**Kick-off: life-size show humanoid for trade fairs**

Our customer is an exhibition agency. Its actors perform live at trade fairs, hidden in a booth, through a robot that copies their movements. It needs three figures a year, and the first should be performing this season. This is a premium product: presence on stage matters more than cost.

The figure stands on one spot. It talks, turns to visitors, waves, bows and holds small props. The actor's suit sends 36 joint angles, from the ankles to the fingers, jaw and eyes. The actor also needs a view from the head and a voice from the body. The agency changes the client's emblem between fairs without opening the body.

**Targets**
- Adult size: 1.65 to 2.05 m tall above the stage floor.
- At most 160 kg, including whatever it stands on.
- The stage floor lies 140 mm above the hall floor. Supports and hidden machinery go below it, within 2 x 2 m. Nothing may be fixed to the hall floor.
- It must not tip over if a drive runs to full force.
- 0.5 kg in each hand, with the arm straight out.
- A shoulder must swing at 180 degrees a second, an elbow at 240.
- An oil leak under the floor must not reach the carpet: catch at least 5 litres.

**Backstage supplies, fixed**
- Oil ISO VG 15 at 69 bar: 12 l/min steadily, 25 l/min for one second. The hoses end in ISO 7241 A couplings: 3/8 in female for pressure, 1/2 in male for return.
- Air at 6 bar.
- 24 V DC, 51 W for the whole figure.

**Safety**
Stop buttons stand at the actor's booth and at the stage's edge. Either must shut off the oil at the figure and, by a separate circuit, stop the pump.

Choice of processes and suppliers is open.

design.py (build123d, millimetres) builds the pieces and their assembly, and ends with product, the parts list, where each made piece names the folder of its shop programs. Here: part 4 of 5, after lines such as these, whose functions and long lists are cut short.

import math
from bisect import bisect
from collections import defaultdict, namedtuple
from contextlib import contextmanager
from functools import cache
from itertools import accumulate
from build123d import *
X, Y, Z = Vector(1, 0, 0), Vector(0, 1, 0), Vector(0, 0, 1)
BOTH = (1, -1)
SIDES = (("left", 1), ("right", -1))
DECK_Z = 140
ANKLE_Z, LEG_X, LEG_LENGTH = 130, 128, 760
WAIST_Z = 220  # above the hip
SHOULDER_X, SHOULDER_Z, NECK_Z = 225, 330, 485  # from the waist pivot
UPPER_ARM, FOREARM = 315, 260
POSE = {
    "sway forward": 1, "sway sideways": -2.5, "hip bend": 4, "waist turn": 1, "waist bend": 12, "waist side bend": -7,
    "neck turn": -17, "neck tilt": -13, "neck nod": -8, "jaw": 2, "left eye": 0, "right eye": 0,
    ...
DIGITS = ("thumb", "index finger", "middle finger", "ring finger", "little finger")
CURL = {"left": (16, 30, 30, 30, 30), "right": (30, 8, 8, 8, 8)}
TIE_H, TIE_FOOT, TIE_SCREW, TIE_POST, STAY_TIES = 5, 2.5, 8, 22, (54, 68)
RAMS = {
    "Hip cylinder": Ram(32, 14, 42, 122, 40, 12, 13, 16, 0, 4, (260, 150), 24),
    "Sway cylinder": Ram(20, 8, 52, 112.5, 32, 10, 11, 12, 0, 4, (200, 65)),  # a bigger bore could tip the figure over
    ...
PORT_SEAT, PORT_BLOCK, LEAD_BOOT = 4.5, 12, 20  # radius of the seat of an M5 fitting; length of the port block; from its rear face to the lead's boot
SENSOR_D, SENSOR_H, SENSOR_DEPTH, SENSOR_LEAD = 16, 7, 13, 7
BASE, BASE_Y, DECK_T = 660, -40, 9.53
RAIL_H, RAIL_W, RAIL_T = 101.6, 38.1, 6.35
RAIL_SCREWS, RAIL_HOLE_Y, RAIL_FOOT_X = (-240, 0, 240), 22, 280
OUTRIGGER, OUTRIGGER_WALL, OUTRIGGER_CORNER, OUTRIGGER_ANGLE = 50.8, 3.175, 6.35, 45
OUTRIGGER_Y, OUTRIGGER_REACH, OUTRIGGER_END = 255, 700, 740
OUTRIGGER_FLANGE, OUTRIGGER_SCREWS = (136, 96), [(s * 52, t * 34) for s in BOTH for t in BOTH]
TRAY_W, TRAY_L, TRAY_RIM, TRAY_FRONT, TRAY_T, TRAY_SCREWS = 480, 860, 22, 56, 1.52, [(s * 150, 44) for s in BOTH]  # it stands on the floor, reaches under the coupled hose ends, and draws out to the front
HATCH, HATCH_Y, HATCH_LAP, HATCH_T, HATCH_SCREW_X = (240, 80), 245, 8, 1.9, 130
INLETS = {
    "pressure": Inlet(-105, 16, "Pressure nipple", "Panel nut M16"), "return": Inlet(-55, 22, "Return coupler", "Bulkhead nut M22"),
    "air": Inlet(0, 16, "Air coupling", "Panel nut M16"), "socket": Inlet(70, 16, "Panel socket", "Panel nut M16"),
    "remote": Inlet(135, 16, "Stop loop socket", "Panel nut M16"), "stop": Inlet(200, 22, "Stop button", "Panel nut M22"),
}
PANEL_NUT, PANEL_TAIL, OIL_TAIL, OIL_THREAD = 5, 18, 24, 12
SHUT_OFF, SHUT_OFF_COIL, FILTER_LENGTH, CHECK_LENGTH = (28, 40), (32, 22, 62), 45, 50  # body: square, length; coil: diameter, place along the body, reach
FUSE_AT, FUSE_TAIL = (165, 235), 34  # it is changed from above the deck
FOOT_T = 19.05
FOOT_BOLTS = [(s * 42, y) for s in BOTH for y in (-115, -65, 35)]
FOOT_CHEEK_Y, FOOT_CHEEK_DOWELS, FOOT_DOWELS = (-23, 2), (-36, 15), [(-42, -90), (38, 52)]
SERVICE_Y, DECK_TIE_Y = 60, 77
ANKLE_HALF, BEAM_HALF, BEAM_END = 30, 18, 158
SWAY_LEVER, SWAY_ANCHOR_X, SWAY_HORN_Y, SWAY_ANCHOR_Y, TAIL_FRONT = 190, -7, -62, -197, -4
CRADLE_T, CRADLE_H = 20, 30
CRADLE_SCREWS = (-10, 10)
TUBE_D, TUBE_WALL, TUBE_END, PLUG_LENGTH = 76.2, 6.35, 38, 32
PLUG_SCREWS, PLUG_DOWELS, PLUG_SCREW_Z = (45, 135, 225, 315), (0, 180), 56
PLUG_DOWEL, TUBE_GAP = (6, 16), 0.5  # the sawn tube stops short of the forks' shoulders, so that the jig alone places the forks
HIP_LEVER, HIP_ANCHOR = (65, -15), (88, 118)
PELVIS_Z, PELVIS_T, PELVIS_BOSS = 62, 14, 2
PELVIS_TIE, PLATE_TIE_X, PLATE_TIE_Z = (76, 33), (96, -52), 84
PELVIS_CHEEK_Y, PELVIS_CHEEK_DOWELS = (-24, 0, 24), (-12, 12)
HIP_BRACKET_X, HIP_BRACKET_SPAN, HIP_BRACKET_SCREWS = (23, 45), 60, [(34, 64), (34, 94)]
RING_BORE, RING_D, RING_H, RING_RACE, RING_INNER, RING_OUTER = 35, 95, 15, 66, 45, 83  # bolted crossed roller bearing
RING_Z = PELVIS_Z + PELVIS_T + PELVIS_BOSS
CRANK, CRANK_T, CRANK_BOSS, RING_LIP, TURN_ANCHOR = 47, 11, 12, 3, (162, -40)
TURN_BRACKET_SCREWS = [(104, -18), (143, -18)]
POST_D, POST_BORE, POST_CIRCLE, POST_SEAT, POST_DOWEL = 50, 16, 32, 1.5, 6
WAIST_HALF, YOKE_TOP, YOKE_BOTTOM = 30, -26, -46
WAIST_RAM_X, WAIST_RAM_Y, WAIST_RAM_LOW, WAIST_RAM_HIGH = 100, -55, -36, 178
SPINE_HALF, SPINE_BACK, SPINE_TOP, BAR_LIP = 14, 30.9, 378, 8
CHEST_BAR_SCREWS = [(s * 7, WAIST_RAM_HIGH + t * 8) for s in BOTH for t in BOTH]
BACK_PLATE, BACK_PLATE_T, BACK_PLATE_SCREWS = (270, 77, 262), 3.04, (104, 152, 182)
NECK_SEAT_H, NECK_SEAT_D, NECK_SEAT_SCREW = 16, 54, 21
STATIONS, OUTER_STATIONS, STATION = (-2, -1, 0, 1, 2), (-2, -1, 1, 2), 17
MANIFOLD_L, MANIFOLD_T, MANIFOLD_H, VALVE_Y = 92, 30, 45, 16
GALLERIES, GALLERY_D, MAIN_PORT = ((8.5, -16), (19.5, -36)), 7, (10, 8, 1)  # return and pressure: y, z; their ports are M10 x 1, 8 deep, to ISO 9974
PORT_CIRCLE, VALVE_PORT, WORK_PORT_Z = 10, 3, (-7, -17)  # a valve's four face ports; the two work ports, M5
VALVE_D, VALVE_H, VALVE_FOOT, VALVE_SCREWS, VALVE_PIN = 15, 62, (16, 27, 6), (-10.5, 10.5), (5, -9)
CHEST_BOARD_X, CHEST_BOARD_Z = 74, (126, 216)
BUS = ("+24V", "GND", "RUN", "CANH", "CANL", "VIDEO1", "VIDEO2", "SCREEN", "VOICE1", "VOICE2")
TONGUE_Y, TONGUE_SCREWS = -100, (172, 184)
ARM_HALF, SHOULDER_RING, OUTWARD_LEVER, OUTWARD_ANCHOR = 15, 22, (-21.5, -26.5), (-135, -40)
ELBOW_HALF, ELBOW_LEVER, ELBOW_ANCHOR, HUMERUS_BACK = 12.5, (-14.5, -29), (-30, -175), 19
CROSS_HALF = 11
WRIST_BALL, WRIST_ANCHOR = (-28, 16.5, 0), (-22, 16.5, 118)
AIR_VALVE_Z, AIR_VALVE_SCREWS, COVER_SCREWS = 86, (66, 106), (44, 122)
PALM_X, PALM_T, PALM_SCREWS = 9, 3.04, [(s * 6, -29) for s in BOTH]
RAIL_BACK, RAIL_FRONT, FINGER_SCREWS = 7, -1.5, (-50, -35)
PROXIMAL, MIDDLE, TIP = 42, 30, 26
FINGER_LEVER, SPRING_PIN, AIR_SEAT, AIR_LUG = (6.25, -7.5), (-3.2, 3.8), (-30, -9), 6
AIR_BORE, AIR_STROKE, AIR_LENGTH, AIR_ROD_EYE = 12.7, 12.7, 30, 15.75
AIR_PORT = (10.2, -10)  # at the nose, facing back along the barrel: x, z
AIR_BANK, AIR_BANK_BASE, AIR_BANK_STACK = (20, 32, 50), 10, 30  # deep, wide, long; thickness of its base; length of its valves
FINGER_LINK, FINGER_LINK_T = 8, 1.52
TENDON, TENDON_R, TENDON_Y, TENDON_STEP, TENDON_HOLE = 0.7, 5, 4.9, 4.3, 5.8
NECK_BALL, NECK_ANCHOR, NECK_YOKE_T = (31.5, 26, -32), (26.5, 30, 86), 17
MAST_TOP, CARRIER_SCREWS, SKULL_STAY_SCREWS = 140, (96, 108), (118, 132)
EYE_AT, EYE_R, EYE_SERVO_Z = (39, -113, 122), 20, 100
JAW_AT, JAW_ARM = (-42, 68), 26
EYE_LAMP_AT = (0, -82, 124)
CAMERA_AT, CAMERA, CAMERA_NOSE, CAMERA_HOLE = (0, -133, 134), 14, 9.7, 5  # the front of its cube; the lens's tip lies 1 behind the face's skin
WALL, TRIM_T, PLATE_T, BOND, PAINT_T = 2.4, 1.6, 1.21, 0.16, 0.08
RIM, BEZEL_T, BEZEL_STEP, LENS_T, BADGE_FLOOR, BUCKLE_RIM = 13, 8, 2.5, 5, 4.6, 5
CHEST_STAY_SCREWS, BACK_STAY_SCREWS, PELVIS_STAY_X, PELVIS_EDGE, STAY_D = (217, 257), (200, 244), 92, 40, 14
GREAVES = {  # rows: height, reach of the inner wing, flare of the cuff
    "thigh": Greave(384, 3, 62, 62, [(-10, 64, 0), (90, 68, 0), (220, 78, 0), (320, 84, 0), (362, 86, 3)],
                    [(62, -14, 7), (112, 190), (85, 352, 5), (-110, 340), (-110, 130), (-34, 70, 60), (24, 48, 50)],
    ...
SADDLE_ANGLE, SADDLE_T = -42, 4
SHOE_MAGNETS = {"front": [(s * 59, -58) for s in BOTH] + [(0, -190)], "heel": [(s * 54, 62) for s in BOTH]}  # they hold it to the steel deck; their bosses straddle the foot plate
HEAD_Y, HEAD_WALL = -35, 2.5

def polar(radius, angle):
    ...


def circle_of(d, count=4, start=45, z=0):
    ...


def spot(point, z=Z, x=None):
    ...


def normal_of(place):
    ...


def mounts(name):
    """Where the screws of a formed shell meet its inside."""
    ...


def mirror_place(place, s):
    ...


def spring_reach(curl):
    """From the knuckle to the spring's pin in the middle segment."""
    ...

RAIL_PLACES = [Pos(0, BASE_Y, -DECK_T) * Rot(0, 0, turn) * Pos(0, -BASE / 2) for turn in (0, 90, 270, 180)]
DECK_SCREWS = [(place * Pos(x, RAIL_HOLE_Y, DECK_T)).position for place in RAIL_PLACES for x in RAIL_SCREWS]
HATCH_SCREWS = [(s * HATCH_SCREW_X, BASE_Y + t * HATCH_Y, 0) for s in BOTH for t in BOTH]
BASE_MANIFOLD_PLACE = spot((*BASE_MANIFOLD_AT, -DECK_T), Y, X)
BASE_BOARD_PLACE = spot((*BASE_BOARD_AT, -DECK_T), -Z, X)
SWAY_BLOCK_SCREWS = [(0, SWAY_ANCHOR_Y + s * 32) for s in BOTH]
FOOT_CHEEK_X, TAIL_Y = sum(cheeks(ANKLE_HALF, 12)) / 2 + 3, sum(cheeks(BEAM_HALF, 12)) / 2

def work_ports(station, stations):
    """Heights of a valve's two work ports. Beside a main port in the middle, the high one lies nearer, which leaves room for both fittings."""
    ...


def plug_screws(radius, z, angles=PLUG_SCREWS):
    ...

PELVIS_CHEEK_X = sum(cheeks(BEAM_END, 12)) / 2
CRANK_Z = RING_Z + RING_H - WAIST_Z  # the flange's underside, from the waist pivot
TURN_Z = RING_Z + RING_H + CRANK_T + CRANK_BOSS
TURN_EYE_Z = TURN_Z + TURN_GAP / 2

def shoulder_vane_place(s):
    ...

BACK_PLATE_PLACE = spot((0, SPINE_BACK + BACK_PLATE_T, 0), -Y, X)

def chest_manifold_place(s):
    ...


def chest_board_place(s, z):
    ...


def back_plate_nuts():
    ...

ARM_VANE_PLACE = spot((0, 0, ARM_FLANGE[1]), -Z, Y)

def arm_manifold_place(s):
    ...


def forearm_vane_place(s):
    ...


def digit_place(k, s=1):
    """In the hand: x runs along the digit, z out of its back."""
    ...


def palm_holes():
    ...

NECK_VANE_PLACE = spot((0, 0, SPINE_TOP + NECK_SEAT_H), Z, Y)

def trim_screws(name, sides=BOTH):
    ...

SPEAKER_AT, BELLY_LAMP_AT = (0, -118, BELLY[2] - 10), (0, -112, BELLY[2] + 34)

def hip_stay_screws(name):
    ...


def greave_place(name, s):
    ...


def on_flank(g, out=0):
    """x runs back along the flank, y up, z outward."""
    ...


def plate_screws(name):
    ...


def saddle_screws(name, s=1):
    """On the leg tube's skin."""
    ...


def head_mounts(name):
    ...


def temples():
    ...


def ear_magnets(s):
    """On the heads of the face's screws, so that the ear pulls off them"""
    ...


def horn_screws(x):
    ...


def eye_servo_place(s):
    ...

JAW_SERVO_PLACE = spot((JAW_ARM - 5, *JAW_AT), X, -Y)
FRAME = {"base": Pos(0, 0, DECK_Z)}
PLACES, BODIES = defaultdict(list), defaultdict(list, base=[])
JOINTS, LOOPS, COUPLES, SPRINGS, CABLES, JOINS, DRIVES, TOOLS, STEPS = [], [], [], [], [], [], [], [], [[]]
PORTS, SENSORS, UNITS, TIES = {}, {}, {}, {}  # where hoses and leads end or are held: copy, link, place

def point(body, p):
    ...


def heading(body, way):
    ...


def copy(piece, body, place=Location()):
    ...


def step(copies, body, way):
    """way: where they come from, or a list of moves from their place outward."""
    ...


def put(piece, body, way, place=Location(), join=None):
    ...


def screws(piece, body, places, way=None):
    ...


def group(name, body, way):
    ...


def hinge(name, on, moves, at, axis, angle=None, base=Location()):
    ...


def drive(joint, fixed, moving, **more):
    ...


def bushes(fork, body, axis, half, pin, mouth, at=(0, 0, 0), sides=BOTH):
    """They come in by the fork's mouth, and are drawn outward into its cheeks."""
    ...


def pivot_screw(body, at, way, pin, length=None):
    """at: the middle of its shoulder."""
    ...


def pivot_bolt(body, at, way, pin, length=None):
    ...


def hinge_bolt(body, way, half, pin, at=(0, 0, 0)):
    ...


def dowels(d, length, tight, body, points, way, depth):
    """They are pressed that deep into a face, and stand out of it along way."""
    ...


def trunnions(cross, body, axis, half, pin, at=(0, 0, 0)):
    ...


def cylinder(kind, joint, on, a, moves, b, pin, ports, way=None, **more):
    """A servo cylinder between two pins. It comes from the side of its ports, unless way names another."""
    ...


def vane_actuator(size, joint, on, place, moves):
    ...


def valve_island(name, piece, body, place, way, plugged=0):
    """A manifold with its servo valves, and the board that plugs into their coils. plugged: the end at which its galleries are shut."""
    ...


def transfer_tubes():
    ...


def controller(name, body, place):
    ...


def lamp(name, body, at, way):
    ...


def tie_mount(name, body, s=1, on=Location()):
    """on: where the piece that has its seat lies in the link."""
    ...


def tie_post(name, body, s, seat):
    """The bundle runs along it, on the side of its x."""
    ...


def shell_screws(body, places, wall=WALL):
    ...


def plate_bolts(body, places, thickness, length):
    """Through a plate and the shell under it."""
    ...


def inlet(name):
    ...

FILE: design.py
def fit_base():
    deck = put("Deck", "base", Z)
    dowels(8, 24, deck, "base", [(s * LEG_X + x, y, 0) for s in BOTH for x, y in FOOT_DOWELS], Z, DECK_T)
    dowels(8, 24, deck, "base", [(0, SWAY_ANCHOR_Y, -DECK_T)], -Z, DECK_T)
    for s in BOTH:
        tie_post("foot", "base", s, spot((s * LEG_X, DECK_TIE_Y, -DECK_T), -Z, -Y))
    put("Sway block", "base", -Z)
    screws("Cap screw M8x25", "base", [(*p, 0) for p in SWAY_BLOCK_SCREWS], Z)
    valve_island("base", "Branch manifold", "base", BASE_MANIFOLD_PLACE, -Z, plugged=1)
    controller("base", "base", BASE_BOARD_PLACE)
    UNITS["fuse"] = (put("Fuse holder", "base", Z, Pos(*FUSE_AT)), "base", Pos(*FUSE_AT))
    put("Panel nut M16", "base", -Z, Pos(*FUSE_AT, -DECK_T - PANEL_NUT))


def fit_foot(side, x):
    """The cheeks go onto the ankle's pins, and the foot plate onto their dowels."""
    for hand, s in SIDES:
        with group(f"{side} foot's {hand} cheek", "base", X * s):
            cheek = put(f"{hand.title()} foot cheek", "base", Z, Pos(x, 0, ANKLE_Z))
            bushes(cheek, "base", X, ANKLE_HALF, 12, Z, (x, 0, ANKLE_Z), [s])
            dowels(6, 16, cheek, "base", [(x + s * FOOT_CHEEK_X, y, FOOT_T) for y in FOOT_CHEEK_DOWELS], -Z, 9)
    step([copy("Foot plate", "base", Pos(x, 0))], "base", [Z * -140])
    screws("Cap screw M8x25", "base", [(x + s * FOOT_CHEEK_X, y, 9) for s in BOTH for y in FOOT_CHEEK_Y], -Z)


def close_base():
    with group("base frame", "base", -Z):
        rails = [put(name, "base", -Plane(place).y_dir, place * Rot(0, 0, 90)) for name, place in zip(("Front rail", "Base rail", "Base rail", "Rear rail"), RAIL_PLACES)]
        JOINS.extend([rails[a], rails[b], "weld"] for a in (0, 3) for b in (1, 2))  # MIG
        for place in RAIL_PLACES:
            hole = place * Pos(RAIL_FOOT_X, RAIL_HOLE_Y)
            with group(f"levelling foot {len(PLACES['Levelling foot'])}", "base", -Z):
                put("Levelling foot", "base", -Z, hole * Pos(0, 0, DECK_T - DECK_Z))
                put("Thin nut M10", "base", Z, hole * Pos(0, 0, -RAIL_H - 5))
            put("Thin nut M10", "base", [Z * 35, Plane(place).y_dir * 60], hole * Pos(0, 0, RAIL_T - RAIL_H))
        for s in BOTH:
            tie_mount("rail", "base", s, RAIL_PLACES[3] * Rot(0, 0, 90))
        for name, fitting in INLETS.items():
            UNITS[name] = (put(fitting.piece, "base", Y, inlet(name)), "base", inlet(name))
            put(fitting.nut, "base", -Y, inlet(name) * Pos(0, 0, -RAIL_T - PANEL_NUT))
        for piece, name, along in (("Shut-off valve", "pressure", 0), ("Oil filter", "pressure", SHUT_OFF[1]), ("Check valve", "return", 0)):
            place = inlet(name) * Rot(180, 0, 0) * Pos(0, 0, OIL_TAIL - OIL_THREAD + along)
            UNITS[piece.lower()] = (put(piece, "base", -Y, place), "base", place)
    screws("Button screw M6x16", "base", DECK_SCREWS, Z)
    for side, s in SIDES:
        for end, t in (("rear", 1), ("front", -1)):
            fit_outrigger(f"{side} {end} outrigger", s, t)

def fit_outrigger(name, s, t):
    seat, way = spot((s * BASE / 2, BASE_Y + t * OUTRIGGER_Y, -DECK_T - RAIL_H / 2), X * s, Y), Vector(*polar(s, s * t * OUTRIGGER_ANGLE))
    root = seat.position + X * s * DECK_T
    foot = root + way * OUTRIGGER_REACH
    with group(name, "base", X * s):
        tube = put("Outrigger", "base", way, spot(root, Z * s * t, way), (put("Outrigger flange", "base", X * s, seat), "weld"))  # MIG
        put("Tube plug", "base", way, spot(root + way * OUTRIGGER_END, way, Z), (tube, "press"))
        with group(f"{name} foot", "base", -Z):
            put("Long levelling foot", "base", -Z, Pos(foot.X, foot.Y, -DECK_Z))
            put("Thin nut M10", "base", Z, Pos(foot - Z * (OUTRIGGER / 2 + 5)))
        put("Thin nut M10", "base", Z, Pos(foot + Z * OUTRIGGER / 2))
    screws("Cap screw M8x20", "base", [seat * Pos(*p, DECK_T) for p in OUTRIGGER_SCREWS])


def cover_base():
    corner = Vector(0, BASE_Y - BASE / 2 - TRAY_T, -DECK_Z)
    with group("drip tray", "base", [Y * -(TRAY_L + 50)]):
        tray = put("Drip tray", "base", Z, Pos(corner))
        for s in BOTH:
            put("Tray side", "base", X * s, spot(corner + X * (s * (TRAY_W + TRAY_T) - TRAY_T) / 2, X, Y), (tray, "weld"))  # TIG
    screws("Button screw M5x8, thread lock", "base", [corner + (x, 0, z) for x, z in TRAY_SCREWS], -Y)
    for s in BOTH:
        put("Hatch cover", "base", Z, Pos(0, BASE_Y + s * HATCH_Y))
    screws("Button screw M5x8, thread lock", "base", [Vector(p) + Z * HATCH_T for p in HATCH_SCREWS], Z)


def fit_legs():
    hinge("sway forward", "base", "cradle", (0, 0, ANKLE_Z), X)
    hinge("sway sideways", "cradle", "left leg", (LEG_X, 0, 0), Y)
    hinge("left hip pin", "left leg", "hip pin", (0, 0, LEG_LENGTH), Y, -POSE["sway sideways"])
    FRAME["hip beam"], JOINTS[-1]["moves"] = FRAME.pop("hip pin") * Pos(-LEG_X, 0), "hip beam"
    hinge("right ankle pin", "cradle", "right leg", (-LEG_X, 0, 0), Y, POSE["sway sideways"])
    LOOPS.append({"between": ["right leg", "hip beam"], "at": point("hip beam", (-LEG_X, 0, 0)), "axis": heading("hip beam", Y)})
    for side, s in SIDES:
        leg, x = f"{side} leg", s * LEG_X
        with group(leg, "base", Z):
            tube = put(f"{side.title()} leg tube", leg, Z)
            for z, way, piece in ((0, -Z, "Tail fork" if s > 0 else "Leg fork"), (LEG_LENGTH, Z, "Leg fork")):
                with group(f"{leg}'s {'upper' if z else 'lower'} fork", leg, way):
                    fork = put(piece, leg, way, spot((0, 0, z), -way, X), (tube, "glue"))  # epoxy fills the play in the raw bore
                    bushes(fork, leg, Y, BEAM_HALF, 12, X, (0, 0, z))
                for place in plug_screws(TUBE_D / 2, abs(z - PLUG_SCREW_Z), PLUG_DOWELS):
                    dowels(*PLUG_DOWEL, fork, leg, [place.position], normal_of(place), PLUG_DOWEL[1])
                screws("Button screw M6x20", leg, plug_screws(TUBE_D / 2, abs(z - PLUG_SCREW_Z)))
            for name in ("calf", "knee", "thigh"):
                tie_mount(name, leg, s)
            with group(f"{side} ankle cross", leg, X):
                trunnions(put("Ankle cross", "cradle", Z, Pos(x, 0)), "cradle", X, ANKLE_HALF, 12, (x, 0, 0))
            hinge_bolt("cradle", Y, BEAM_HALF, 12, (x, 0, 0))
            fit_foot(side, x)
        screws("Cap screw M8x30", "base", [(x + u, y, FOOT_T) for u, y in FOOT_BOLTS], Z)
    put("Cradle beam", "cradle", -Z)
    screws("Cap screw M8x30", "cradle", [(s * LEG_X + x, -BEAM_HALF - CRADLE_T, -SWAY_LEVER) for s in BOTH for x in CRADLE_SCREWS], -Y)
    for eye in cylinder("Sway cylinder", "sway sideways", "cradle", (SWAY_ANCHOR_X, TAIL_Y, -SWAY_LEVER), "left leg", (0, TAIL_Y, -SWAY_LEVER), Y, -Z):
        pivot_screw(*eye)
    for eye in cylinder("Sway cylinder", "sway forward", "base", (0, SWAY_ANCHOR_Y, ANKLE_Z - SWAY_LEVER), "cradle", (0, SWAY_HORN_Y, -SWAY_LEVER), -X, -Z):
        pivot_bolt(*eye)
    close_base()
    with group("hip beam", "hip beam", Z):
        trunnions(put("Hip beam", "hip beam", Z), "hip beam", X, BEAM_END, 12)
    for s in BOTH:
        hinge_bolt("hip beam", Y, BEAM_HALF, 12, (s * LEG_X, 0, 0))


def fit_pelvis():
    hinge("hip bend", "hip beam", "pelvis", (0, 0, 0), X)
    hinge("waist turn", "pelvis", "waist", (0, 0, WAIST_Z), Z)
    for s in BOTH:
        with group(f"pelvis cheek {s}", "pelvis", X * s):
            cheek = put("Pelvis cheek", "pelvis", X * s, Rot(0, 0, 90 - 90 * s))
            bushes(cheek, "pelvis", X, BEAM_END, 12, -Z, sides=[s])
            dowels(6, 16, cheek, "pelvis", [(s * PELVIS_CHEEK_X, y, PELVIS_Z) for y in PELVIS_CHEEK_DOWELS], Z, 9)
    with group("waist", "pelvis", Z):
        put("Waist flange", "waist", Z)
        with group("waist post", "waist", Z):
            post = put("Waist post", "waist", Z)
            for z, way in ((CRANK_Z + CRANK_T - POST_SEAT, -Z), (YOKE_BOTTOM + POST_SEAT, Z)):  # these carry the turning torque
                put(f"Dowel {POST_DOWEL}x16", "waist", way, Pos(POST_CIRCLE / 2, 0, z - 8), (post, "press"))
        screws("Button screw M6x16", "waist", circle_of(POST_CIRCLE, z=CRANK_Z + 4.5), -Z)
        step([copy("Waist bearing inner ring", "pelvis", Pos(0, 0, RING_Z)), copy("Waist bearing outer ring", "waist", Pos(0, 0, CRANK_Z - RING_H))], "waist", -Z)
        screws("Cap screw M4x20", "waist", circle_of(RING_OUTER, 8, 22.5, CRANK_Z - RING_H + 4.4), -Z)
        put("Pelvis plate", "pelvis", -Z)
        screws("Cap screw M4x30", "pelvis", circle_of(RING_INNER, 8, 22.5, PELVIS_Z), -Z)
        for side, s in SIDES:
            put(f"{side.title()} hip bracket", "pelvis", Z)
            screws("Cap screw M8x30", "pelvis", [(s * x, y, PELVIS_Z) for x, y in HIP_BRACKET_SCREWS], -Z)
    screws("Cap screw M6x25", "pelvis", [(s * PELVIS_CHEEK_X, y, PELVIS_Z + PELVIS_T) for s in BOTH for y in PELVIS_CHEEK_Y], Z)
    for s in BOTH:
        tie_post("pelvis", "pelvis", s, spot((s * PELVIS_TIE[0], PELVIS_TIE[1], PELVIS_Z + PELVIS_T), Z, Y))
    put("Turn bracket", "pelvis", Z)
    screws("Cap screw M8x30", "pelvis", [(*p, TURN_Z - CRANK_BOSS - 12) for p in TURN_BRACKET_SCREWS], Z)
    anchor, lever = cylinder("Hip cylinder", "hip bend", "pelvis", (0, *HIP_ANCHOR), "hip beam", (0, *HIP_LEVER), X, Y)
    pivot_bolt(*anchor, HIP_BRACKET_SPAN)
    pivot_bolt(*lever)
    for eye in cylinder("Turn cylinder", "waist turn", "pelvis", (*TURN_ANCHOR, TURN_EYE_Z), "waist", (0, -CRANK, TURN_EYE_Z - WAIST_Z), Z, Y, -Y):
        pivot_screw(*eye)
    bushes(put("Waist yoke", "waist", Z), "waist", X, WAIST_HALF, 12, Z)
    screws("Cap screw M6x25", "waist", circle_of(POST_CIRCLE, z=YOKE_TOP - 6), Z)


def fit_trunk():
    hinge("waist bend", "waist", "waist cross", (0, 0, 0), X)
    hinge("waist side bend", "waist cross", "chest", (0, 0, 0), Y)
    trunnions(put("Waist cross", "waist cross", Z), "waist cross", X, WAIST_HALF, 12)
    with group("spine", "chest", Z):
        bushes(put("Spine", "chest", Z), "chest", Y, BEAM_HALF, 12, -Z)
    hinge_bolt("waist cross", Y, BEAM_HALF, 12)
    with group("back plate", "chest", Y):
        plate = put("Back plate", "chest", Y, BACK_PLATE_PLACE)
        for x, z in back_plate_nuts():
            put("Clinch nut M4", "chest", Y, spot((x, SPINE_BACK + BACK_PLATE_T, z), Y), (plate, "press"))
    screws("Button screw M5x12, thread lock", "chest", [(0, SPINE_BACK + BACK_PLATE_T, z) for z in BACK_PLATE_SCREWS[::2]], Y)
    splitter = Pos(0, SPINE_BACK + BACK_PLATE_T, BACK_PLATE_SCREWS[1])
    UNITS["air splitter"] = (put("Air splitter", "chest", Y, splitter), "chest", splitter)
    screws("Cap screw M5x25", "chest", [splitter * spot((0, 12, 0), Y)])
    for side, s in SIDES:
        valve_island(f"{side} chest", f"{side.title()} chest manifold", "chest", chest_manifold_place(s), X * s)
        if s > 0:
            transfer_tubes()
        for name, z in zip(("chest", "arm"), CHEST_BOARD_Z):
            controller(f"{side} {name}", "chest", chest_board_place(s, z))
        tie_post("edge", "chest", s, spot((PLATE_TIE_X[s < 0], SPINE_BACK, PLATE_TIE_Z), -Y, -Z))
    tie_mount("spine", "chest")
    with group("chest bar", "chest", -Y):
        put("Chest bar", "chest", -Y)
        for s in BOTH:
            tie_mount("bar", "chest", s)
    screws("Cap screw M6x45", "chest", [(x, WAIST_RAM_Y - 11, z) for x, z in CHEST_BAR_SCREWS], -Y)
    for joint, other, s in (("waist bend", "waist side bend", 1), ("waist side bend", "waist bend", -1)):
        a, b = ((s * WAIST_RAM_X, WAIST_RAM_Y, z) for z in (WAIST_RAM_HIGH, WAIST_RAM_LOW))
        for eye in cylinder("Waist cylinder", joint, "chest", a, "waist", b, X * s, -Y, -Y, **{"with": other}):
            pivot_screw(*eye)


def fit_arm(side, s):
    fork, upper, humerus, elbow, forearm, cross, hand = (f"{side} {link}" for link in ("shoulder", "upper arm", "humerus", "elbow link", "forearm", "wrist cross", "hand"))
    flip = Rot(0, 0, 90 - 90 * s)  # the right arm takes the left arm's pieces, turned round
    hinge(f"{side} shoulder forward", "chest", fork, (s * SHOULDER_X, 0, SHOULDER_Z), -X)
    pin_hub = vane_actuator("Shoulder", f"{side} shoulder forward", "chest", shoulder_vane_place(s), fork)
    for name in ("top", "chest"):
        tie_mount(name, "chest", s, shoulder_vane_place(s))
    hinge(f"{side} shoulder outward", fork, upper, (0, 0, 0), Y * -s)
    with group(fork, fork, X * s):
        bushes(hub := put("Shoulder fork", fork, X * s, flip), fork, Y, ARM_HALF, 10, X * s)
        put("Arm head", upper, -Z, flip)
        hinge_bolt(upper, -Y, ARM_HALF, 10)
        a, b = ((s * x, 0, z) for x, z in (OUTWARD_ANCHOR, OUTWARD_LEVER))
        for eye in cylinder("Short cylinder", f"{side} shoulder outward", fork, a, upper, b, -Y, -Z):
            pivot_bolt(*eye)
    pin_hub(hub)
    tie_mount("arm head", upper, s, flip)
    hinge(f"{side} arm twist", upper, humerus, (0, 0, 0), Z * s)
    pin_hub = vane_actuator("Arm", f"{side} arm twist", upper, ARM_VANE_PLACE, humerus)
    pin_hub(link := put("Humerus", humerus, -Z))
    bushes(link, humerus, X, ELBOW_HALF, 8, -Z, (0, 0, -UPPER_ARM))
    valve_island(f"{side} arm", "Manifold", humerus, arm_manifold_place(s), Y, plugged=s)
    hinge(f"{side} elbow", humerus, elbow, (0, 0, -UPPER_ARM), -X)
    anchor, lever = cylinder("Elbow cylinder", f"{side} elbow", humerus, (0, *ELBOW_ANCHOR), elbow, (0, *ELBOW_LEVER), X * s, -Y)
    pivot_bolt(*anchor)
    put("Elbow link", elbow, Y)
    hinge_bolt(elbow, X * -s, ELBOW_HALF, 8)
    pivot_bolt(*lever)
    tie_mount("elbow link", elbow, s)
    hinge(f"{side} forearm twist", elbow, forearm, (0, 0, -FOREARM), Z * s)
    pin_hub = vane_actuator("Small", f"{side} forearm twist", elbow, forearm_vane_place(s), forearm)
    pin_hub(link := put("Forearm", forearm, -Z, flip))
    bushes(link, forearm, Y, CROSS_HALF, 5, -Z)
    bank = flip * Pos(8, 0, AIR_VALVE_Z)
    UNITS[f"{side} air valves"] = (put("Air valve bank", forearm, X * s, bank), forearm, bank)
    screws("Cap screw M3x16", forearm, [(s * (8 + AIR_BANK_BASE), 0, z) for z in AIR_VALVE_SCREWS], X * s)
    hinge(f"{side} wrist bend", forearm, cross, (0, 0, 0), Y * s)
    hinge(f"{side} wrist side bend", cross, hand, (0, 0, 0), -X)
    trunnions(link := put("Small cross", cross, -Z), cross, Y, CROSS_HALF, 5)
    with group(hand, hand, -Z):
        fit_hand(side, s, hand)
        bushes(put("Wrist yoke", hand, Z, flip), hand, X, CROSS_HALF, 5, Z)
        screws("Button screw M4x10", hand, [(s * (PALM_X + PALM_T), *p) for p in PALM_SCREWS], X * s)
        tie_mount("yoke", hand, s, flip)
    trunnions(link, cross, X, CROSS_HALF, 5)
    for joint, other, t in ((f"{side} wrist bend", f"{side} wrist side bend", 1), (f"{side} wrist side bend", f"{side} wrist bend", -1)):
        a, b = ((s * x, t * y, z) for x, y, z in (WRIST_ANCHOR, WRIST_BALL))
        cylinder("Small cylinder", joint, forearm, a, hand, b, Y * t, X * -s, [Y * t * 16, Vector(-s, 0, 1) * 80], **{"with": other})
    for body, (x, y, z), way in ((forearm, WRIST_ANCHOR, Y), (hand, WRIST_BALL, -Y)):  # one pin carries the balls of both cylinders
        pivot_bolt(body, (s * x, 0, z), way, 5, round(2 * y + RAMS["Small cylinder"].width))


def tendon(*points):
    """Steel rope through (body, place), leaving each place along its x; its swaged ends are not drawn"""
    CABLES.append({"d": TENDON, "finish": "steel", "through": [[body, point(body, place.position), heading(body, Plane(place).x_dir)] for body, place in points]})


def fit_digit(name, hand, base, curl, tip):
    """The piston pulls the first segment by a pinned link; a cable crosses from knuckle to middle joint and curls the tip; a spring opens both."""
    proximal, middle, rod, link, plane = f"{name} proximal", f"{name} middle", f"{name} rod", f"{name} link", Plane(base)

    def xz(p):
        return Vector(p[0], 0, p[1])

    def pin(length, body, p, tight):
        return put(f"Dowel 2.5x{length}", body, Y, spot(xz(p) - Y * length / 2, Y), (tight, "press"))

    def on_drum(turn, side):
        return Rot(0, turn, 0) * Pos(0, TENDON_Y, side * TENDON_R)

    seat, crossing = base * spot(xz(AIR_SEAT), X, -Z), math.degrees(math.asin(2 * TENDON_R / PROXIMAL))
    lever = (Rot(0, curl, 0) * Pos(xz(FINGER_LEVER))).position
    eye = xz((lever.X - math.sqrt(FINGER_LINK ** 2 - (lever.Z - AIR_SEAT[1]) ** 2), AIR_SEAT[1]))
    out = eye.X - AIR_SEAT[0] - AIR_ROD_EYE
    hinge(name, hand, proximal, (0, 0, 0), Y, curl, base)
    hinge(f"{name} middle joint", proximal, middle, (PROXIMAL, 0, 0), Y, curl)
    JOINTS[-1]["range"] = JOINTS[-2]["range"]
    FRAME[rod], FRAME[link] = FRAME[hand] * seat * Pos(0, 0, out), FRAME[hand] * base * spot(eye, Y, lever - eye)
    JOINTS.append({"name": f"{name} stroke", "type": "slide", "on": hand, "moves": rod, "at": point(rod, (0, 0, 0)), "axis": heading(rod, -Z), "range": [out - AIR_STROKE, out]})
    JOINTS.append({"name": f"{name} link pin", "type": "hinge", "on": rod, "moves": link, "at": point(link, (0, 0, 0)), "axis": heading(link, Z)})
    LOOPS.append({"between": [link, proximal], "at": point(proximal, xz(FINGER_LEVER)), "axis": heading(link, Z)})
    with group(name, hand, -plane.z_dir):
        put("Metacarpal", hand, Z, base)
        parts = [copy("Finger cylinder barrel", hand, seat), copy("Finger cylinder rod", rod)]
        put("Thin nut M6", hand, -plane.z_dir, seat * Pos(0, 0, AIR_LUG) * Rot(0, 0, 30))
        step(parts, rod, -Z)
        put("Finger link", link, X, Pos(0, 0, -FINGER_LINK_T / 2))
        pin(6, rod, (0, AIR_ROD_EYE), parts[1])
        spring = put(f"Finger spring at {curl}", proximal, X, spot((0, 0, 0), spring_reach(curl), Y.cross(spring_reach(curl))))
        second = put("Middle finger segment", middle, X)
        pin(10, middle, SPRING_PIN, second)
        first = put("Proximal finger segment", proximal, Z)
        for at in ((0, 0), (PROXIMAL, 0), FINGER_LEVER):
            pin(16, proximal, at, first)
        if tip:
            put("Fingertip", middle, X, Pos(MIDDLE, 0), (second, "glue"))
            pin(10, middle, (MIDDLE, 0), second)
    tendon(*((hand, base * on_drum(turn, 1)) for turn in (-90, -45, 0)), (proximal, on_drum(crossing, 1)), (proximal, Pos(PROXIMAL, 0) * on_drum(crossing, -1)), (middle, on_drum(-90, -1)))
    COUPLES.append({"follows": f"{name} middle joint", "drive": name, "ratio": 1, "cable": True})
    SPRINGS.append({"copy": spring, "from": [proximal, point(proximal, (0, 0, 0))], "to": [middle, point(middle, xz(SPRING_PIN))]})
    drive(name, *parts)
    PORTS[name] = (parts[0], hand, seat * spot((AIR_PORT[0], 0, AIR_PORT[1]), -Z, Y), 0)


def fit_hand(side, s, hand):
    palm = put("Palm", hand, Z, spot((s * (PALM_X + PALM_T / 2) - PALM_T / 2, 0, 0), X, Y))
    thumb = Plane(digit_place(0, s))
    seat = thumb.from_local_coords((sum(FINGER_SCREWS) / 2, 0, RAIL_BACK))
    put("Thumb post", hand, X * -s, spot(seat, thumb.z_dir, (X * s).cross(thumb.z_dir)))
    for k, name in enumerate(DIGITS):
        fit_digit(f"{side} {name}", hand, digit_place(k, s), CURL[side][k], k > 0)
    screws("Button screw M3x8", hand, [(s * (PALM_X + PALM_T), *p) for p in palm_holes()], X * s)
    screws("Cap screw M3x12", hand, [digit_place(0, s) * Pos(x, 0, RAIL_BACK + 7) for x in FINGER_SCREWS])
    TOOLS.append({"on": palm, "at": point(hand, (s * PALM_X, 0, -80)), "payload_kg": 0.5})


def fit_head():
    put("Neck seat", "chest", Z)
    screws("Cap screw M5x20", "chest", [(0, s * NECK_SEAT_SCREW, SPINE_TOP + NECK_SEAT_H - 6) for s in BOTH], Z)
    hinge("neck turn", "chest", "neck", (0, 0, NECK_Z), Z)
    pin_hub = vane_actuator("Small", "neck turn", "chest", NECK_VANE_PLACE, "neck")
    pin_hub(yoke := put("Neck yoke", "neck", Z))
    bushes(yoke, "neck", Y, CROSS_HALF, 5, Z)
    hinge("neck tilt", "neck", "neck cross", (0, 0, 0), Y)
    hinge("neck nod", "neck cross", "head", (0, 0, 0), X)
    hinge("jaw", "head", "jaw", (0, *JAW_AT), X)
    trunnions(cross := put("Small cross", "neck cross", Z), "neck cross", Y, CROSS_HALF, 5)
    with group("head mast", "head", Z):
        bushes(put("Head mast", "head", Z), "head", X, CROSS_HALF, 5, -Z)
    trunnions(cross, "neck cross", X, CROSS_HALF, 5)
    for joint, other, s in (("neck nod", "neck tilt", 1), ("neck tilt", "neck nod", -1)):
        a, b = ((s * x, y, z) for x, y, z in (NECK_BALL, NECK_ANCHOR))
        cylinder("Small cylinder", joint, "neck", a, "head", b, X * s, Y, X * s, **{"with": other})
    for body, (x, y, z) in (("neck", NECK_BALL), ("head", NECK_ANCHOR)):
        pivot_bolt(body, (0, y, z), X, 5, round(2 * x + RAMS["Small cylinder"].width))
    jaw = Pos(0, -JAW_AT[0], -JAW_AT[1])
    with group("face carrier", "head", -Y):
        carrier = put("Face carrier", "head", Z)
        put("Insert M4", "head", -X, spot((0.1 - JAW_ARM, *JAW_AT), -X), (carrier, "press"))
        servo = [copy("Jaw servo", "head", JAW_SERVO_PLACE), copy("Jaw servo horn", "jaw", jaw * JAW_SERVO_PLACE)]
        step(servo, "head", [X * 40, -Z * 60])
        screws("Tapping screw 2.9x9.5", "head", [JAW_SERVO_PLACE * Pos(x, y, -7.5) for x in (-14, 34) for y in (-5, 5)])
        drive("jaw", *servo)
        UNITS["jaw servo"] = (servo[0], "head", JAW_SERVO_PLACE)
    screws("Cap screw M4x20", "head", [(0, -16, z) for z in CARRIER_SCREWS], -Y)
    lamp("eye lamp", "head", EYE_LAMP_AT, Z)
    for side, s in SIDES:
        eye = f"{side} eye"
        hinge(eye, "head", eye, (s * EYE_AT[0], *EYE_AT[1:]), Z)
        servo = [copy("Eye servo", "head", eye_servo_place(s)), copy("Eye servo shaft", eye, Pos(0, 0, EYE_SERVO_Z - EYE_AT[2]))]
        step(servo, "head", Z)
        screws("Tapping screw 2.2x8", "head", [eye_servo_place(s) * Pos(x, 0, -8.5) for x in (-8.5, 19.5)])
        put("Eyeball", eye, Z, join=(servo[1], "glue"))  # silicone on the spline, so that it pulls off
        drive(eye, *servo)
        UNITS[f"{eye} servo"] = (servo[0], "head", eye_servo_place(s))
    UNITS["camera"] = (put("Camera", "head", Z, Pos(CAMERA_AT), (carrier, "glue")), "head", Pos(CAMERA_AT))
    put("Jaw", "jaw", -Z, jaw)
    screws("Button screw M3x10", "jaw", [jaw * spot(p, X) for p in horn_screws(JAW_ARM + 5.8)])
    pivot_screw("head", (0.1 - JAW_ARM - 3, *JAW_AT), -X, 5, 6)
    put("Skull stay", "head", Y)
    screws("Cap screw M4x20", "head", [(0, 16, z) for z in SKULL_STAY_SCREWS], Y)


def fit_stays():
    put("Chest stay", "chest", -Y)
    screws("Cap screw M5x20", "chest", [(0, -SPINE_BACK - 8, z) for z in CHEST_STAY_SCREWS], -Y)
    stay = put("Speaker bracket", "chest", -Y)
    screws("Tapping screw 3.5x19", "chest", [(0, TONGUE_Y - 8, z) for z in TONGUE_SCREWS], -Y)
    UNITS["loudspeaker"] = (put("Loudspeaker", "chest", -Y, spot(SPEAKER_AT, -Y), (stay, "glue")), "chest", spot(SPEAKER_AT, -Y))
    lamp("belly lamp", "chest", BELLY_LAMP_AT, -Y)
    put("Back stay", "chest", Y)
    screws("Cap screw M5x20", "chest", [(0, SPINE_BACK + BACK_PLATE_T + 8, z) for z in BACK_STAY_SCREWS], Y)
    for name, way, pieces in (("pelvis", -1, ["Pelvis stay"]), ("seat", 1, ["Left seat stay", "Right seat stay"])):
        for piece in pieces:
            put(piece, "pelvis", Y * way)
        screws("Cap screw M5x20", "pelvis", [(x, way * (PELVIS_EDGE + 10), PELVIS_Z + PELVIS_T / 2) for x in hip_stay_screws(name)], Y * way)


def fit_leg_skin(side, s):
    leg, top = f"{side} leg", WALL + BOND + PLATE_T
    for piece, way in (("Shoe front", -Y), ("Shoe heel", Y)):
        with group(f"{side} {piece.lower()}", "base", way):
            shoe = put(piece, "base", way, Pos(s * LEG_X, 0))
            for hand, t in SIDES if piece == "Shoe front" else ():
                put(f"{hand.title()} shoe plate", "base", X * t, Pos(s * LEG_X, 0), (shoe, "glue"))
            for x, y in SHOE_MAGNETS[piece.split()[1]]:
                JOINS.append([put("Magnet", "base", -Z, Pos(s * LEG_X + x, y), (shoe, "glue")), "Deck-1", "magnet"])
    for name, side_plates in (("thigh", ["Thigh side plate"]), ("shin", ["Upper calf plate", "Lower calf plate"])):
        g, place = GREAVES[name], greave_place(name, s)
        put(f"{side.title()} {name} saddle", leg, normal_of(saddle_screws(name, s)[0]))
        screws("Button screw M5x12, thread lock", leg, [p * Pos(0, 0, SADDLE_T) for p in saddle_screws(name, s)])
        with group(f"{side} {name} shell", leg, -Y):
            put(f"{side.title()} {name} shell", leg, -Y, place)
            put(f"{side.title()} {name} plate", leg, -Y, place)
            flank = Plane(on_flank(g, WALL + BOND + PLATE_T * (s < 0)))
            (px, py, _), (nx, ny, _), (ux, uy, _) = flank.origin, flank.z_dir, flank.x_dir
            for piece in side_plates:
                put(piece, leg, Vector(s * nx, ny), place * spot((s * px, py, 0), (nx, s * ny, 0), (s * ux, uy, 0)))
            plate_bolts(leg, [place * mirror_place(p, s) for p in plate_screws(name)], PLATE_T, 6)
        fixings = [place * mirror_place(p, s) for p in mounts(name)]
        shell_screws(leg, fixings[:2], top)
        shell_screws(leg, fixings[2:])


def fit_chest_shell():
    with group("chest shell", "chest", -Y):
        for piece in ("Chest shell", "Left collar plate", "Right collar plate", "Belly lens"):
            put(piece, "chest", -Y)
        plate_bolts("chest", trim_screws("collar"), TRIM_T, 8)
        plate_bolts("chest", trim_screws("lens"), LENS_T, 10)


def fit_skin():
    for side, s in SIDES:
        fit_leg_skin(side, s)
    for name, body, way in (("chest", "chest", -Y), ("back", "chest", Y), ("pelvis", "pelvis", -Y), ("seat", "pelvis", Y)):
        if name == "chest":
            fit_chest_shell()
        else:
            put(f"{name.title()} shell", body, way)
        if badge := {"chest": "Chest badge", "pelvis": "Buckle badge"}.get(name):
            put(badge, body, way)
        shell_screws(body, mounts(name)[::2])
        shell_screws(body, mounts(name)[1::2], BADGE_FLOOR if badge else WALL)
    for piece in ("Badge bezel", "Belly bezel"):
        put(piece, "chest", -Y, join=("Chest shell-1", "glue"))
    for piece in ("Left belt plate", "Right belt plate"):
        put(piece, "pelvis", -Y, join=("Pelvis shell-1", "glue"))
    heads = {}
    for piece, name, way in (("Face shell", "face", -Y), ("Nape", "nape", Y), ("Skull", "skull", Z)):
        put(piece, "head", way)
        heads[name] = shell_screws("head", head_mounts(name), HEAD_WALL)
    for place in temples():
        put("Temple lens", "head", normal_of(place), place, ("Face shell-1", "glue"))
    for side, s in SIDES:
        with group(f"{side} ear", "head", X * s):
            ear = put(f"{side.title()} ear", "head", X * s)
            for place in ear_magnets(s):
                JOINS.append([put("Magnet", "head", -normal_of(place), place, (ear, "glue")), heads["face"].pop(0), "magnet"])
        put("Forearm cover", f"{side} forearm", X * s, Rot(0, 0, 90 - 90 * s))
        screws("Button screw M3x10", f"{side} forearm", [(s * 11, 0, z) for z in COVER_SCREWS], X * s)


def fit_figure():
    fit_base()
    fit_legs()
    fit_pelvis()
    fit_trunk()
    for side, s in SIDES:
        fit_arm(side, s)
    fit_head()
    fit_stays()
    fit_lines()
    fit_skin()
    cover_base()


# ================================================================ hoses and wires
HARNESSES = []
MAIN_HOSE, ARM_HOSE, WORK_HOSE, FINE_HOSE = (9, 6.4), (6, 4), (4, 2.4), (3, 1.8)  # outside, bore; at 12 l/min the way to both arms and back loses 8 bar
POWER, COIL_AMPS, VOICE_AMPS = "AWG22 flex", 0.04, 0.8
FINE_CABLES = {2: 1.7, 3: 1.8, 4: 2, 5: 2.1, 6: 2.2, 8: 2.4, 10: 2.7}  # diameter by number of cores, in thin FEP
CORE_COLOURS = ("white", "brown", "green", "yellow", "grey", "pink", "blue", "red", "black", "violet")  # DIN 47100
# The joint that each valve station of a manifold drives
CHANNELS = {
    "base": {-2: "sway forward", -1: "sway sideways", 1: "hip bend", 2: "waist turn"},
    "left chest": {-2: "waist bend", -1: "left shoulder outward", 0: "neck nod", 1: "neck turn", 2: "left shoulder forward"},
    "right chest": {2: "waist side bend", 1: "right shoulder outward", -1: "neck tilt", -2: "right shoulder forward"},
    **{f"{side} arm": {s * k: f"{side} {joint}" for k, joint in zip(STATIONS, ("forearm twist", "wrist bend", "wrist side bend", "arm twist", "elbow"))} for side, s in SIDES},
}
FREE_LENGTHS = {  # of each harness, run by run
    "Supply hoses": [210, 160], "Sway forward hoses": [470], "Sway sideways hoses": [185], "Inlet": [130, 90, 80, 80, 100, 145, 125, 100],
    "Right leg": [305, 272, 257, 262, 195, 340],
    "Left leg": [300, 272, 257, 262, 110, 195, 220, 165, 190, 170, 380, 255, 155, 195, 180, 210, 180, 260, 72, 135], "Base coils": [270],
    "Bus to left arm": [125], "Bus to right arm": [180], "Bus to right chest": [125], "Left shoulder forward hoses": [170], "Left chest coils": [205],
    "Left chest": [70, 170, 90, 80, 70, 65, 200, 130, 155, 24, 31, 220, 24, 31, 165, 190, 155, 150, 65, 155, 180, 150, 50, 80], "Neck turn pigtail": [16],
    "Left shoulder forward pigtail": [42], "Right shoulder forward pigtail": [42],
    "Left arm twist hoses": [170], "Left elbow hoses": [220],
    "Left arm": [67, 260, 115, 125, 100, 105, 150, 175, 195, 65, 230, 75, 250, 210, 235, 200, 120, 125, 135, 140, 90, 80, 80, 160, 155],
    "Left arm twist pigtail": [18], "Left forearm twist pigtail": [12], "Left hand": [120, 65, 68, 54, 105, 120], "Right shoulder forward hoses": [170],
    "Right chest coils": [230], "Right chest": [70, 145, 90, 80, 65, 195, 130, 155, 24, 31, 210, 24, 31, 165, 160, 155], "Right arm twist hoses": [170],
    "Right elbow hoses": [220],
    "Right arm": [67, 260, 70, 105, 130, 105, 150, 175, 180, 65, 230, 75, 250, 190, 235, 200, 120, 130, 140, 145, 90, 80, 80, 160, 155],
    "Right arm twist pigtail": [18], "Right forearm twist pigtail": [12], "Right hand": [120, 65, 68, 54, 105, 120],
    "Head": [170, 170, 100, 225, 100, 100, 113, 80, 75, 105],
}
VALVE_OF = {joint: (island, k) for island, joints in CHANNELS.items() for k, joint in joints.items()}


def past(body, *points, s=1):
    """Points on a link along which the fitter leads a line; s = -1 mirrors them."""
    return [point(body, (s * x, y, z)) for x, y, z in points]


def sensor_nets(station):
    return [(f"SENSE{station + 3}", "red"), ("GND", "black"), (f"POS{station + 3}", "white"), (f"LOAD{station + 3}", "green")]


class Harness:
    """It is laid on the figure as far as that is built: its lines are threaded one by one, and get their housings and fittings in place."""

    def __init__(self, name):
        self.ends, self.holds, self.runs, self.wires, self.cables = {}, {}, [], [], []
        self.entry = {"name": name, "after": STEPS[0][-1]["put"][0], **vars(self)}
        HARNESSES.append(self.entry)
        self.lengths = iter(FREE_LENGTHS[name])

    def socket(self, unit, ref):
        self.ends[f"{unit} {ref}"] = {"board": UNITS[unit][0], "ref": ref, "keyed": "numbered label", "fitted_in_place": True}
        return f"{unit} {ref}"

    def end(self, name, where, by, shift=Location(), **more):
        on, body, place = where[:3]
        plane = Plane(place * shift)
        self.ends[name] = {"on": on, "by": by, "at": point(body, plane.origin), "out": heading(body, plane.z_dir), "row": heading(body, plane.x_dir), "fitted_in_place": True, **more}
        return name

    def ports(self, joint):
        return self.end(f"{joint} ports", PORTS[joint], "fitting", pitch=PORTS[joint][3])

    def sensor(self, joint):
        """A cylinder's lead is tied down on its port block; gives that tie."""
        on, body, place = SENSORS[joint]
        reach, plug = LEAD_BOOT - PORT_BLOCK / 2, RAMS[on.split(" barrel")[0]].plug
        tie = self.tie(f"{joint} barrel", on, body, (place * Pos(0, 0, reach)).position, -normal_of(place))
        self.runs.append({"via": [tie, reach, self.end(f"{joint} sensor", SENSORS[joint], "M5 4" if plug else "lead", Pos(0, 0, -plug))]})
        return tie

    def breakout(self, joint):
        """Where a cylinder's sensor wires leave its hoses."""
        _, body, place, _ = PORTS[joint]
        self.holds[joint] = {"at": point(body, (place * Pos(0, 0, 24)).position), "along": heading(body, -normal_of(place))}
        for end in (self.ports, self.sensor):
            self.run(joint, end(joint))
        return joint

    def angle_sensor(self, joint, out):
        on, body, place = SENSORS[joint]
        return self.end(f"{joint} sensor", (on, body, spot(place.position + out * SENSOR_D / 2, out)), "lead")

    def pigtail(self, joint, on, out, reach):
        """An angle sensor whose short lead ends in an inline plug at the mouth of its slot."""
        sensor, body, place = SENSORS[joint]
        short, at = Harness(f"{joint} pigtail".capitalize()), place.position + out * reach
        short.entry["after"] = sensor
        plug = self.end(f"{joint} sensor", (on, body, spot(at, out, Z)), "PicoBlade 3", mates=f"{short.entry['name']}.plug", keyed="numbered label")
        short.run(short.angle_sensor(joint, out), short.end("plug", (on, body, spot(at, -out, Z)), "PicoBlade 3", mates=f"{self.entry['name']}.{plug}", keyed="numbered label"))
        cores = [(net, pin, pin, colour, 0.01) for pin, (net, colour) in enumerate(sensor_nets(VALVE_OF[joint][1])[:3], 1)]
        short.cable("0.08 miniature robot cable", FINE_CABLES[3], "plug", plug, cores)
        return plug

    def port_pair(self, name, island, out, a, b):
        return self.end(name, UNITS[f"{island} manifold"], "fitting", spot((a + b) / 2, out, a - b), pitch=round((a - b).length, 1))

    def valve(self, joint):
        island, k = VALVE_OF[joint]
        return self.port_pair(f"{joint} valve", island, Y, *(Vector(k * STATION + s * PORT_CIRCLE / 2, MANIFOLD_T, z) for s, z in zip((-1, 1), work_ports(k, CHANNELS[island]))))

    def gallery(self, island, end):
        """Pressure and return at one end of a manifold, or at its middle (0)."""
        return self.port_pair(f"{island} galleries", island, X * end if end else Y, *(Vector(end * MANIFOLD_L / 2, y if end else MANIFOLD_T, z) for y, z in GALLERIES))

    def tie(self, name, on, body, at, along):
        self.holds[name] = {"tie": on, "at": point(body, at), "along": heading(body, along)}
        return name

    def mount(self, name, bundle, s=1, label=None):
        """Ties a bundle of that diameter to a tie mount or post."""
        on, body, place = TIES[name, s]
        return self.tie(label or name, on, body, (place * Pos(0, 0, bundle / 2)).position, Plane(place).x_dir)

    def run(self, start, *via, **more):
        self.runs.append({"via": [start, next(self.lengths), *via], **more})

    def oil(self, a, b, hose, count=2):
        d, bore = hose
        self.cables += [{"kind": f"black PTFE hose {d}x{bore}, braided, 210 bar", "colour": "black", "d": d, "from": a, "to": b}] * count

    def air(self, a, b, d, bore):
        self.cables.append({"kind": f"white PU hose {d}x{bore}", "colour": "white", "d": d, "from": a, "to": b})

    def wire(self, net, a, pin_a, b, pin_b, kind, amps=0.01):
        self.wires.append([net, f"{a}.{pin_a}", f"{b}.{pin_b}", kind, amps])

    def cable(self, kind, d, a, b, cores):
        """cores: net, pin at a, pin at b, colour, amps"""
        self.cables.append({"kind": f"{len(cores)}x{kind}", "d": d, "from": a, "to": b, "cores": [[net, str(p), str(q), *rest] for net, p, q, *rest in cores]})

    def work_hoses(self, joint, hose=WORK_HOSE):
        self.oil(f"{joint} valve", f"{joint} ports", hose)

    def sensor_wires(self, island):
        for k, joint in CHANNELS[island].items():
            nets, ram = sensor_nets(k), RAMS.get(SENSORS[joint][0].split(" barrel")[0])
            cores = [(net, 4 * (k + 2) + pin, pin, colour, 0.01) for pin, (net, colour) in enumerate(nets if ram and ram.pin >= 10 else nets[:3], 1)]
            self.cable("0.08 screened miniature robot cable", FINE_CABLES[len(cores)], f"{island} controller J4", f"{joint} sensor", cores)  # the screen joins GND at the board

    def coil_wires(self, island):
        cores = [(f"COIL{k + 3}{end}", pin, pin, CORE_COLOURS[pin - 1], COIL_AMPS) for k in CHANNELS[island] for pin, end in enumerate("AB", 2 * k + 5)]
        self.cable("0.08 miniature robot cable", FINE_CABLES[len(cores)], f"{island} controller J3", f"{island} coils J1", cores)

    def bus(self, a, b, supplies=True):
        """The video has a balanced pair and a screen of its own, apart from the voice and from GND."""
        amps = {"+24V": 0.2, "GND": 1.8, "RUN": 1.6, "VOICE1": VOICE_AMPS, "VOICE2": VOICE_AMPS}
        signals = [("0.14 screened twisted pair, robot cable", 3, BUS[3:5]), ("0.08 screened twisted pair with drain wire, robot cable", 2.4, BUS[5:8]), ("0.14 twisted pair, robot cable", 2.2, BUS[8:])]
        for kind, d, nets in [("0.34 robot cable", 3.4, BUS[:3])] * supplies + signals:
            self.cable(kind, d, a, b, [(net, BUS.index(net) + 1, BUS.index(net) + 1, colour, amps.get(net, 0.05)) for net, colour in zip(nets, CORE_COLOURS)])

    def lamp_wires(self, a, b):
        self.cable("0.08 miniature robot cable", FINE_CABLES[2], a, b, [("AUX", 1, 1, "orange", 0.02), ("OUT1", 2, 2, "violet", 0.02)])


def hose_pair(joint, *points):
    h = Harness(f"{joint} hoses".capitalize())
    h.run(h.valve(joint), *points, h.ports(joint))
    h.work_hoses(joint)

def lay_base():
    behind = Pos(0, 0, -PANEL_TAIL) * Rot(180, 0, 0)
    h = Harness("Supply hoses")
    galleries = h.gallery("base", 0)
    for name, length, points in (("oil filter", FILTER_LENGTH, [(-24, 118, -98), (-90, 148, -82)]), ("check valve", CHECK_LENGTH, [(-10, 152, -86), (-46, 196, -70)])):
        h.run(galleries, *past("base", *points), h.end(name, UNITS[name], "fitting", Pos(0, 0, length)))
        h.oil(galleries, name, MAIN_HOSE, 1)
    hose_pair("sway forward", *past("base", (-38, 112, -76), (-56, 20, -96), (-48, -190, -94), (-24, -222, -86)))
    hose_pair("sway sideways", *past("base", (-20, 110, -68), (-42, 52, -82), (-26, 24, -82)))

    h = Harness("Inlet")
    bus_in, panel = h.socket("base controller", "J1"), h.end("panel", UNITS["socket"], "solder", behind, pitch=1.2)
    remote = h.end("remote", UNITS["remote"], "solder", behind, pitch=2.5)
    stop = h.end("stop", UNITS["stop"], "screw", Pos(0, 0, -24) * behind, pitch=4)
    fuse = h.end("fuse", UNITS["fuse"], "solder", spot((0, 0, -FUSE_TAIL), -Z, X), pitch=6)
    coil, z, reach = SHUT_OFF_COIL
    solenoid = h.end("shut-off valve", UNITS["shut-off valve"], "lead", spot((20 - reach, -coil / 2, z), -Y))
    near, far = (h.mount("rail", 3.6, s, f"{side} rail") for side, s in SIDES)
    h.holds["fork"] = {"at": point("base", (150, 200, -68)), "along": tuple(X)}
    h.run(panel, *past("base", (90, 220, -64)), "fork")
    h.run("fork", *past("base", (196, 188, -60)), bus_in)
    h.run("fork", *past("base", (188, 214, -66)), stop)
    h.run("fork", *past("base", (172, 216, -70)), fuse)
    h.run("fork", *past("base", (124, 218, -64)), remote)
    h.run(near, *past("base", (96, 256, -86), (116, 212, -76)), "fork", cover="sleeve")
    h.run(far, near, cover="sleeve")
    h.run(solenoid, *past("base", (-138, 262, -93), (-105, 274, -91)), far, cover="sleeve")
    h.bus(panel, bus_in, supplies=False)
    logic, valves, shut_off = 0.2, 1.6, 0.33  # amps
    h.wire("FEED", panel, 1, fuse, 1, f"{POWER} red", logic + valves + shut_off)
    h.wire("GND", panel, 2, bus_in, 2, f"{POWER} black", logic + valves)
    h.wire("GND", panel, 2, solenoid, 2, f"{POWER} black", shut_off)
    h.wire("+24V", fuse, 2, bus_in, 1, f"{POWER} red", logic)
    # The first channel runs through the fitter's button and every remote station, and feeds the valves.
    h.wire("+24V", fuse, 2, stop, 11, f"{POWER} red", valves + shut_off)
    h.wire("LOOP1", stop, 12, remote, 1, f"{POWER} orange", valves + shut_off)
    h.wire("RUN", remote, 2, bus_in, 3, f"{POWER} orange", valves)
    h.wire("RUN", remote, 2, solenoid, 1, f"{POWER} orange", shut_off)
    # The second runs the same way, and goes back to the pump unit.
    h.wire("STOP1", panel, len(BUS) + 1, stop, 21, f"{POWER} yellow", 0.1)
    h.wire("LOOP2", stop, 22, remote, 3, f"{POWER} yellow", 0.1)
    h.wire("STOP2", remote, 4, panel, len(BUS) + 2, f"{POWER} yellow", 0.1)


def up_the_leg(h, side, s, bundle):
    ties = [h.mount(name, bundle, s) for name in ("foot", "calf", "knee", "thigh", "pelvis")]
    for a, b in zip(ties, ties[1:]):
        h.run(a, *past(f"{side} leg", (s * -14, 56, LEG_LENGTH - 60), (s * -48, 50, LEG_LENGTH + 20)) * (b == "pelvis"), b, cover="braid")


def lay_legs():
    h = Harness("Right leg")
    up_the_leg(h, "right", -1, 19)
    h.run(h.gallery("base", -1), *past("base", (-95, 124, -30), (-124, 112, -68), (-128, 76, -62)), "foot")
    h.run("pelvis", *past("pelvis", (-80, 30, 170)), *past("chest", (-76, -25, 40), (-74, -34, 100)), h.gallery("right chest", 0))
    h.oil("base galleries", "right chest galleries", MAIN_HOSE)

    h = Harness("Left leg")
    up_the_leg(h, "left", 1, 15)
    air, bus_out, sensors = h.end("air", UNITS["air"], "fitting", Pos(0, 0, -PANEL_TAIL) * Rot(180, 0, 0)), h.socket("base controller", "J2"), h.socket("base controller", "J4")
    valve = h.tie("valve", "Servo valve-4", "base", (2 * STATION, 180, -DECK_T - VALVE_Y - VALVE_D / 2 - 3.2), -Y)
    h.run(air, valve)
    h.run(valve, *past("base", (62, 152, -54), (110, 110, -70)), "foot")
    h.run(bus_out, *past("base", (215, 165, -62), (140, 80, -62)), "foot", cover="sleeve")
    h.run(sensors, *past("base", (170, 165, -44), (135, 76, -48)), "foot")
    for joint, x, z in (("hip bend", 36, -72), ("waist turn", 52, -62)):
        h.run(h.valve(joint), *past("base", (x, 126, z), (112, 74, -60)), "foot")
        h.work_hoses(joint)
    cradle = h.tie("cradle", "Cradle beam-1", "cradle", (-36, -12, -SWAY_LEVER - 18), -Y)
    h.run(sensors, *past("base", (160, 170, -80), (0, 80, -98)), cradle, cover="sleeve")
    h.run(cradle, *past("base", (-30, -180, -90), (-14, -206, -88)), h.sensor("sway forward"))
    h.run(cradle, *past("base", (-44, -30, -84), (-54, -12, -88), (-36, 22, -88)), h.sensor("sway sideways"))
    for end, rise in ((h.ports, 0), (h.sensor, 6)):
        h.run("pelvis", *past("pelvis", (68, 66, 130), (40, 102 + rise, 156), (8, 114 + rise, 138)), end("hip bend"))
        h.run("pelvis", *past("pelvis", (95, 42, 118), (150, 28 - rise, 124), (175 - rise, 4, 122)), end("waist turn"))
    spine = h.tie("spine", "Spine-1", "chest", (0, SPINE_BACK + 7, 66), Z)
    h.run("pelvis", *past("pelvis", (62, 66, 160)), *past("chest", (12, 56, 0)), spine, cover="braid")
    h.run(spine, h.end("splitter", UNITS["air splitter"], "fitting", spot((0, 6, -17), -Z)))
    h.run(spine, *past("chest", (14, 62, 100), (40, 84, 102)), h.socket("left chest controller", "J1"))
    h.air(air, "splitter", 6, 4)
    h.bus(bus_out, "left chest controller J1")
    h.sensor_wires("base")

    h = Harness("Base coils")
    h.run(h.socket("base controller", "J3"), *past("base", (150, 125, -38), (60, 232, -38), (14, 238, -36)), h.socket("base coils", "J1"), cover="sleeve")
    h.coil_wires("base")


def lay_bus_links():
    for a, b, points in (("left chest", "left arm", [(46, 78, 112), (60, 78, 160)]), ("left arm", "right arm", [(26, 84, 172), (-16, 94, 160), (-64, 84, 168)]),
                         ("right arm", "right chest", [(-102, 78, 160), (-88, 78, 112)])):
        h = Harness(f"Bus to {b}")
        h.run(h.socket(f"{a} controller", "J2"), *past("chest", *points), h.socket(f"{b} controller", "J1"))
        h.bus(*h.ends)


def lay_chest(side, s):
    island, forward, outward = f"{side} chest", f"{side} shoulder forward", f"{side} shoulder outward"
    waist, neck, x = CHANNELS[island][-2 * s], "neck nod" if s > 0 else "neck tilt", PLATE_TIE_X[s < 0]
    hose_pair(forward, *past("chest", (36, -20, 158), (36, -16, 225), (43, 0, 268), s=s))
    h = Harness(f"{island} coils".capitalize())
    h.run(h.socket(f"{island} controller", "J3"), *past("chest", (120, 60, 172), (142, 40, 205), (126, 8, 232), (90, 6, 236), s=s), h.socket(f"{island} coils", "J1"), cover="sleeve")
    h.coil_wires(island)

    h = Harness(island.capitalize())
    edge = h.mount("edge", 5, s)
    bar, top = h.mount("bar", 13, s), h.mount("top", 8, s)
    h.run(h.socket(f"{island} controller", "J4"), *past("chest", (x, 64, 80)), edge)
    h.run(edge, *past("chest", (s * 56, -8, 82), (s * 58, -38, 125)), bar, cover="sleeve")
    for k, joint in CHANNELS[island].items():
        if joint != forward:
            h.run(h.valve(joint), bar)
            h.work_hoses(joint, FINE_HOSE if "neck" in joint else WORK_HOSE)
    h.run(bar, *past("chest", (52, -36, 240), (36, -52, 320), s=s), top, cover="braid")
    for end, rise in ((h.ports, 0), (h.sensor, 6)):
        h.run(bar, *past("chest", (70, -42, 206 + rise), (84, -58, 220 + rise), (98, -74 - rise, 204), s=s), end(waist))
    h.run(bar, *past("chest", (62, -62, 232), s=s), *past(f"{side} shoulder", (-178, -22, -76), (-160, 0, -68), s=s), h.breakout(outward), cover="spiral")
    h.run(top, *past("chest", (54, -10, 388), (52, 26, 394), s=s), *past("neck", (36, 38, -66), s=s), h.breakout(neck), cover="spiral")
    stay = h.tie("stay", "Back stay-1", "chest", (s * 13.5, STAY_TIES[0], 224), Z)
    h.run(f"{island} controller J4", *past("chest", (s * 30, 68, 150)), stay)
    h.run(stay, *past("chest", (s * 12, 68, 275), (s * 9, 78, 312)), h.pigtail(forward, "Spine-1", Y, 52))
    h.sensor_wires(island)
    if s > 0:
        h.run(top, *past("chest", (36, 10, 400), (26, 40, 412), (8, 42, 416)), h.ports("neck turn"))
        h.run(top, *past("chest", (42, -18, 384), (44, -5, 386)), h.pigtail("neck turn", "Neck seat-1", X, 26))
        tongue = h.tie("tongue", "Speaker bracket-1", "chest", (0, TONGUE_Y + 2, 150), -Z)
        lamps, voice = h.socket(f"{island} controller", "J5"), h.socket(f"{island} controller", "J6")
        for plug in (lamps, voice):
            h.run(plug, *past("chest", (80, 64, 135), (100, 70, 84)), edge)
        h.run(bar, *past("chest", (56, -52, 204), (16, -88, 190)), tongue)
        h.run(tongue, *past("chest", (14, -102, 154), (4, -116, 146)), h.socket("belly lamp", "J1"))
        h.run(tongue, *past("chest", (0, -88, 100)), h.end("loudspeaker", UNITS["loudspeaker"], "solder", spot((0, 0, -17), -Z), pitch=8))
        h.lamp_wires(lamps, "belly lamp J1")
        h.cable("0.08 miniature robot cable", FINE_CABLES[2], voice, "loudspeaker", [("VOICE1", 15, 1, "brown", VOICE_AMPS), ("VOICE2", 16, 2, "green", VOICE_AMPS)])
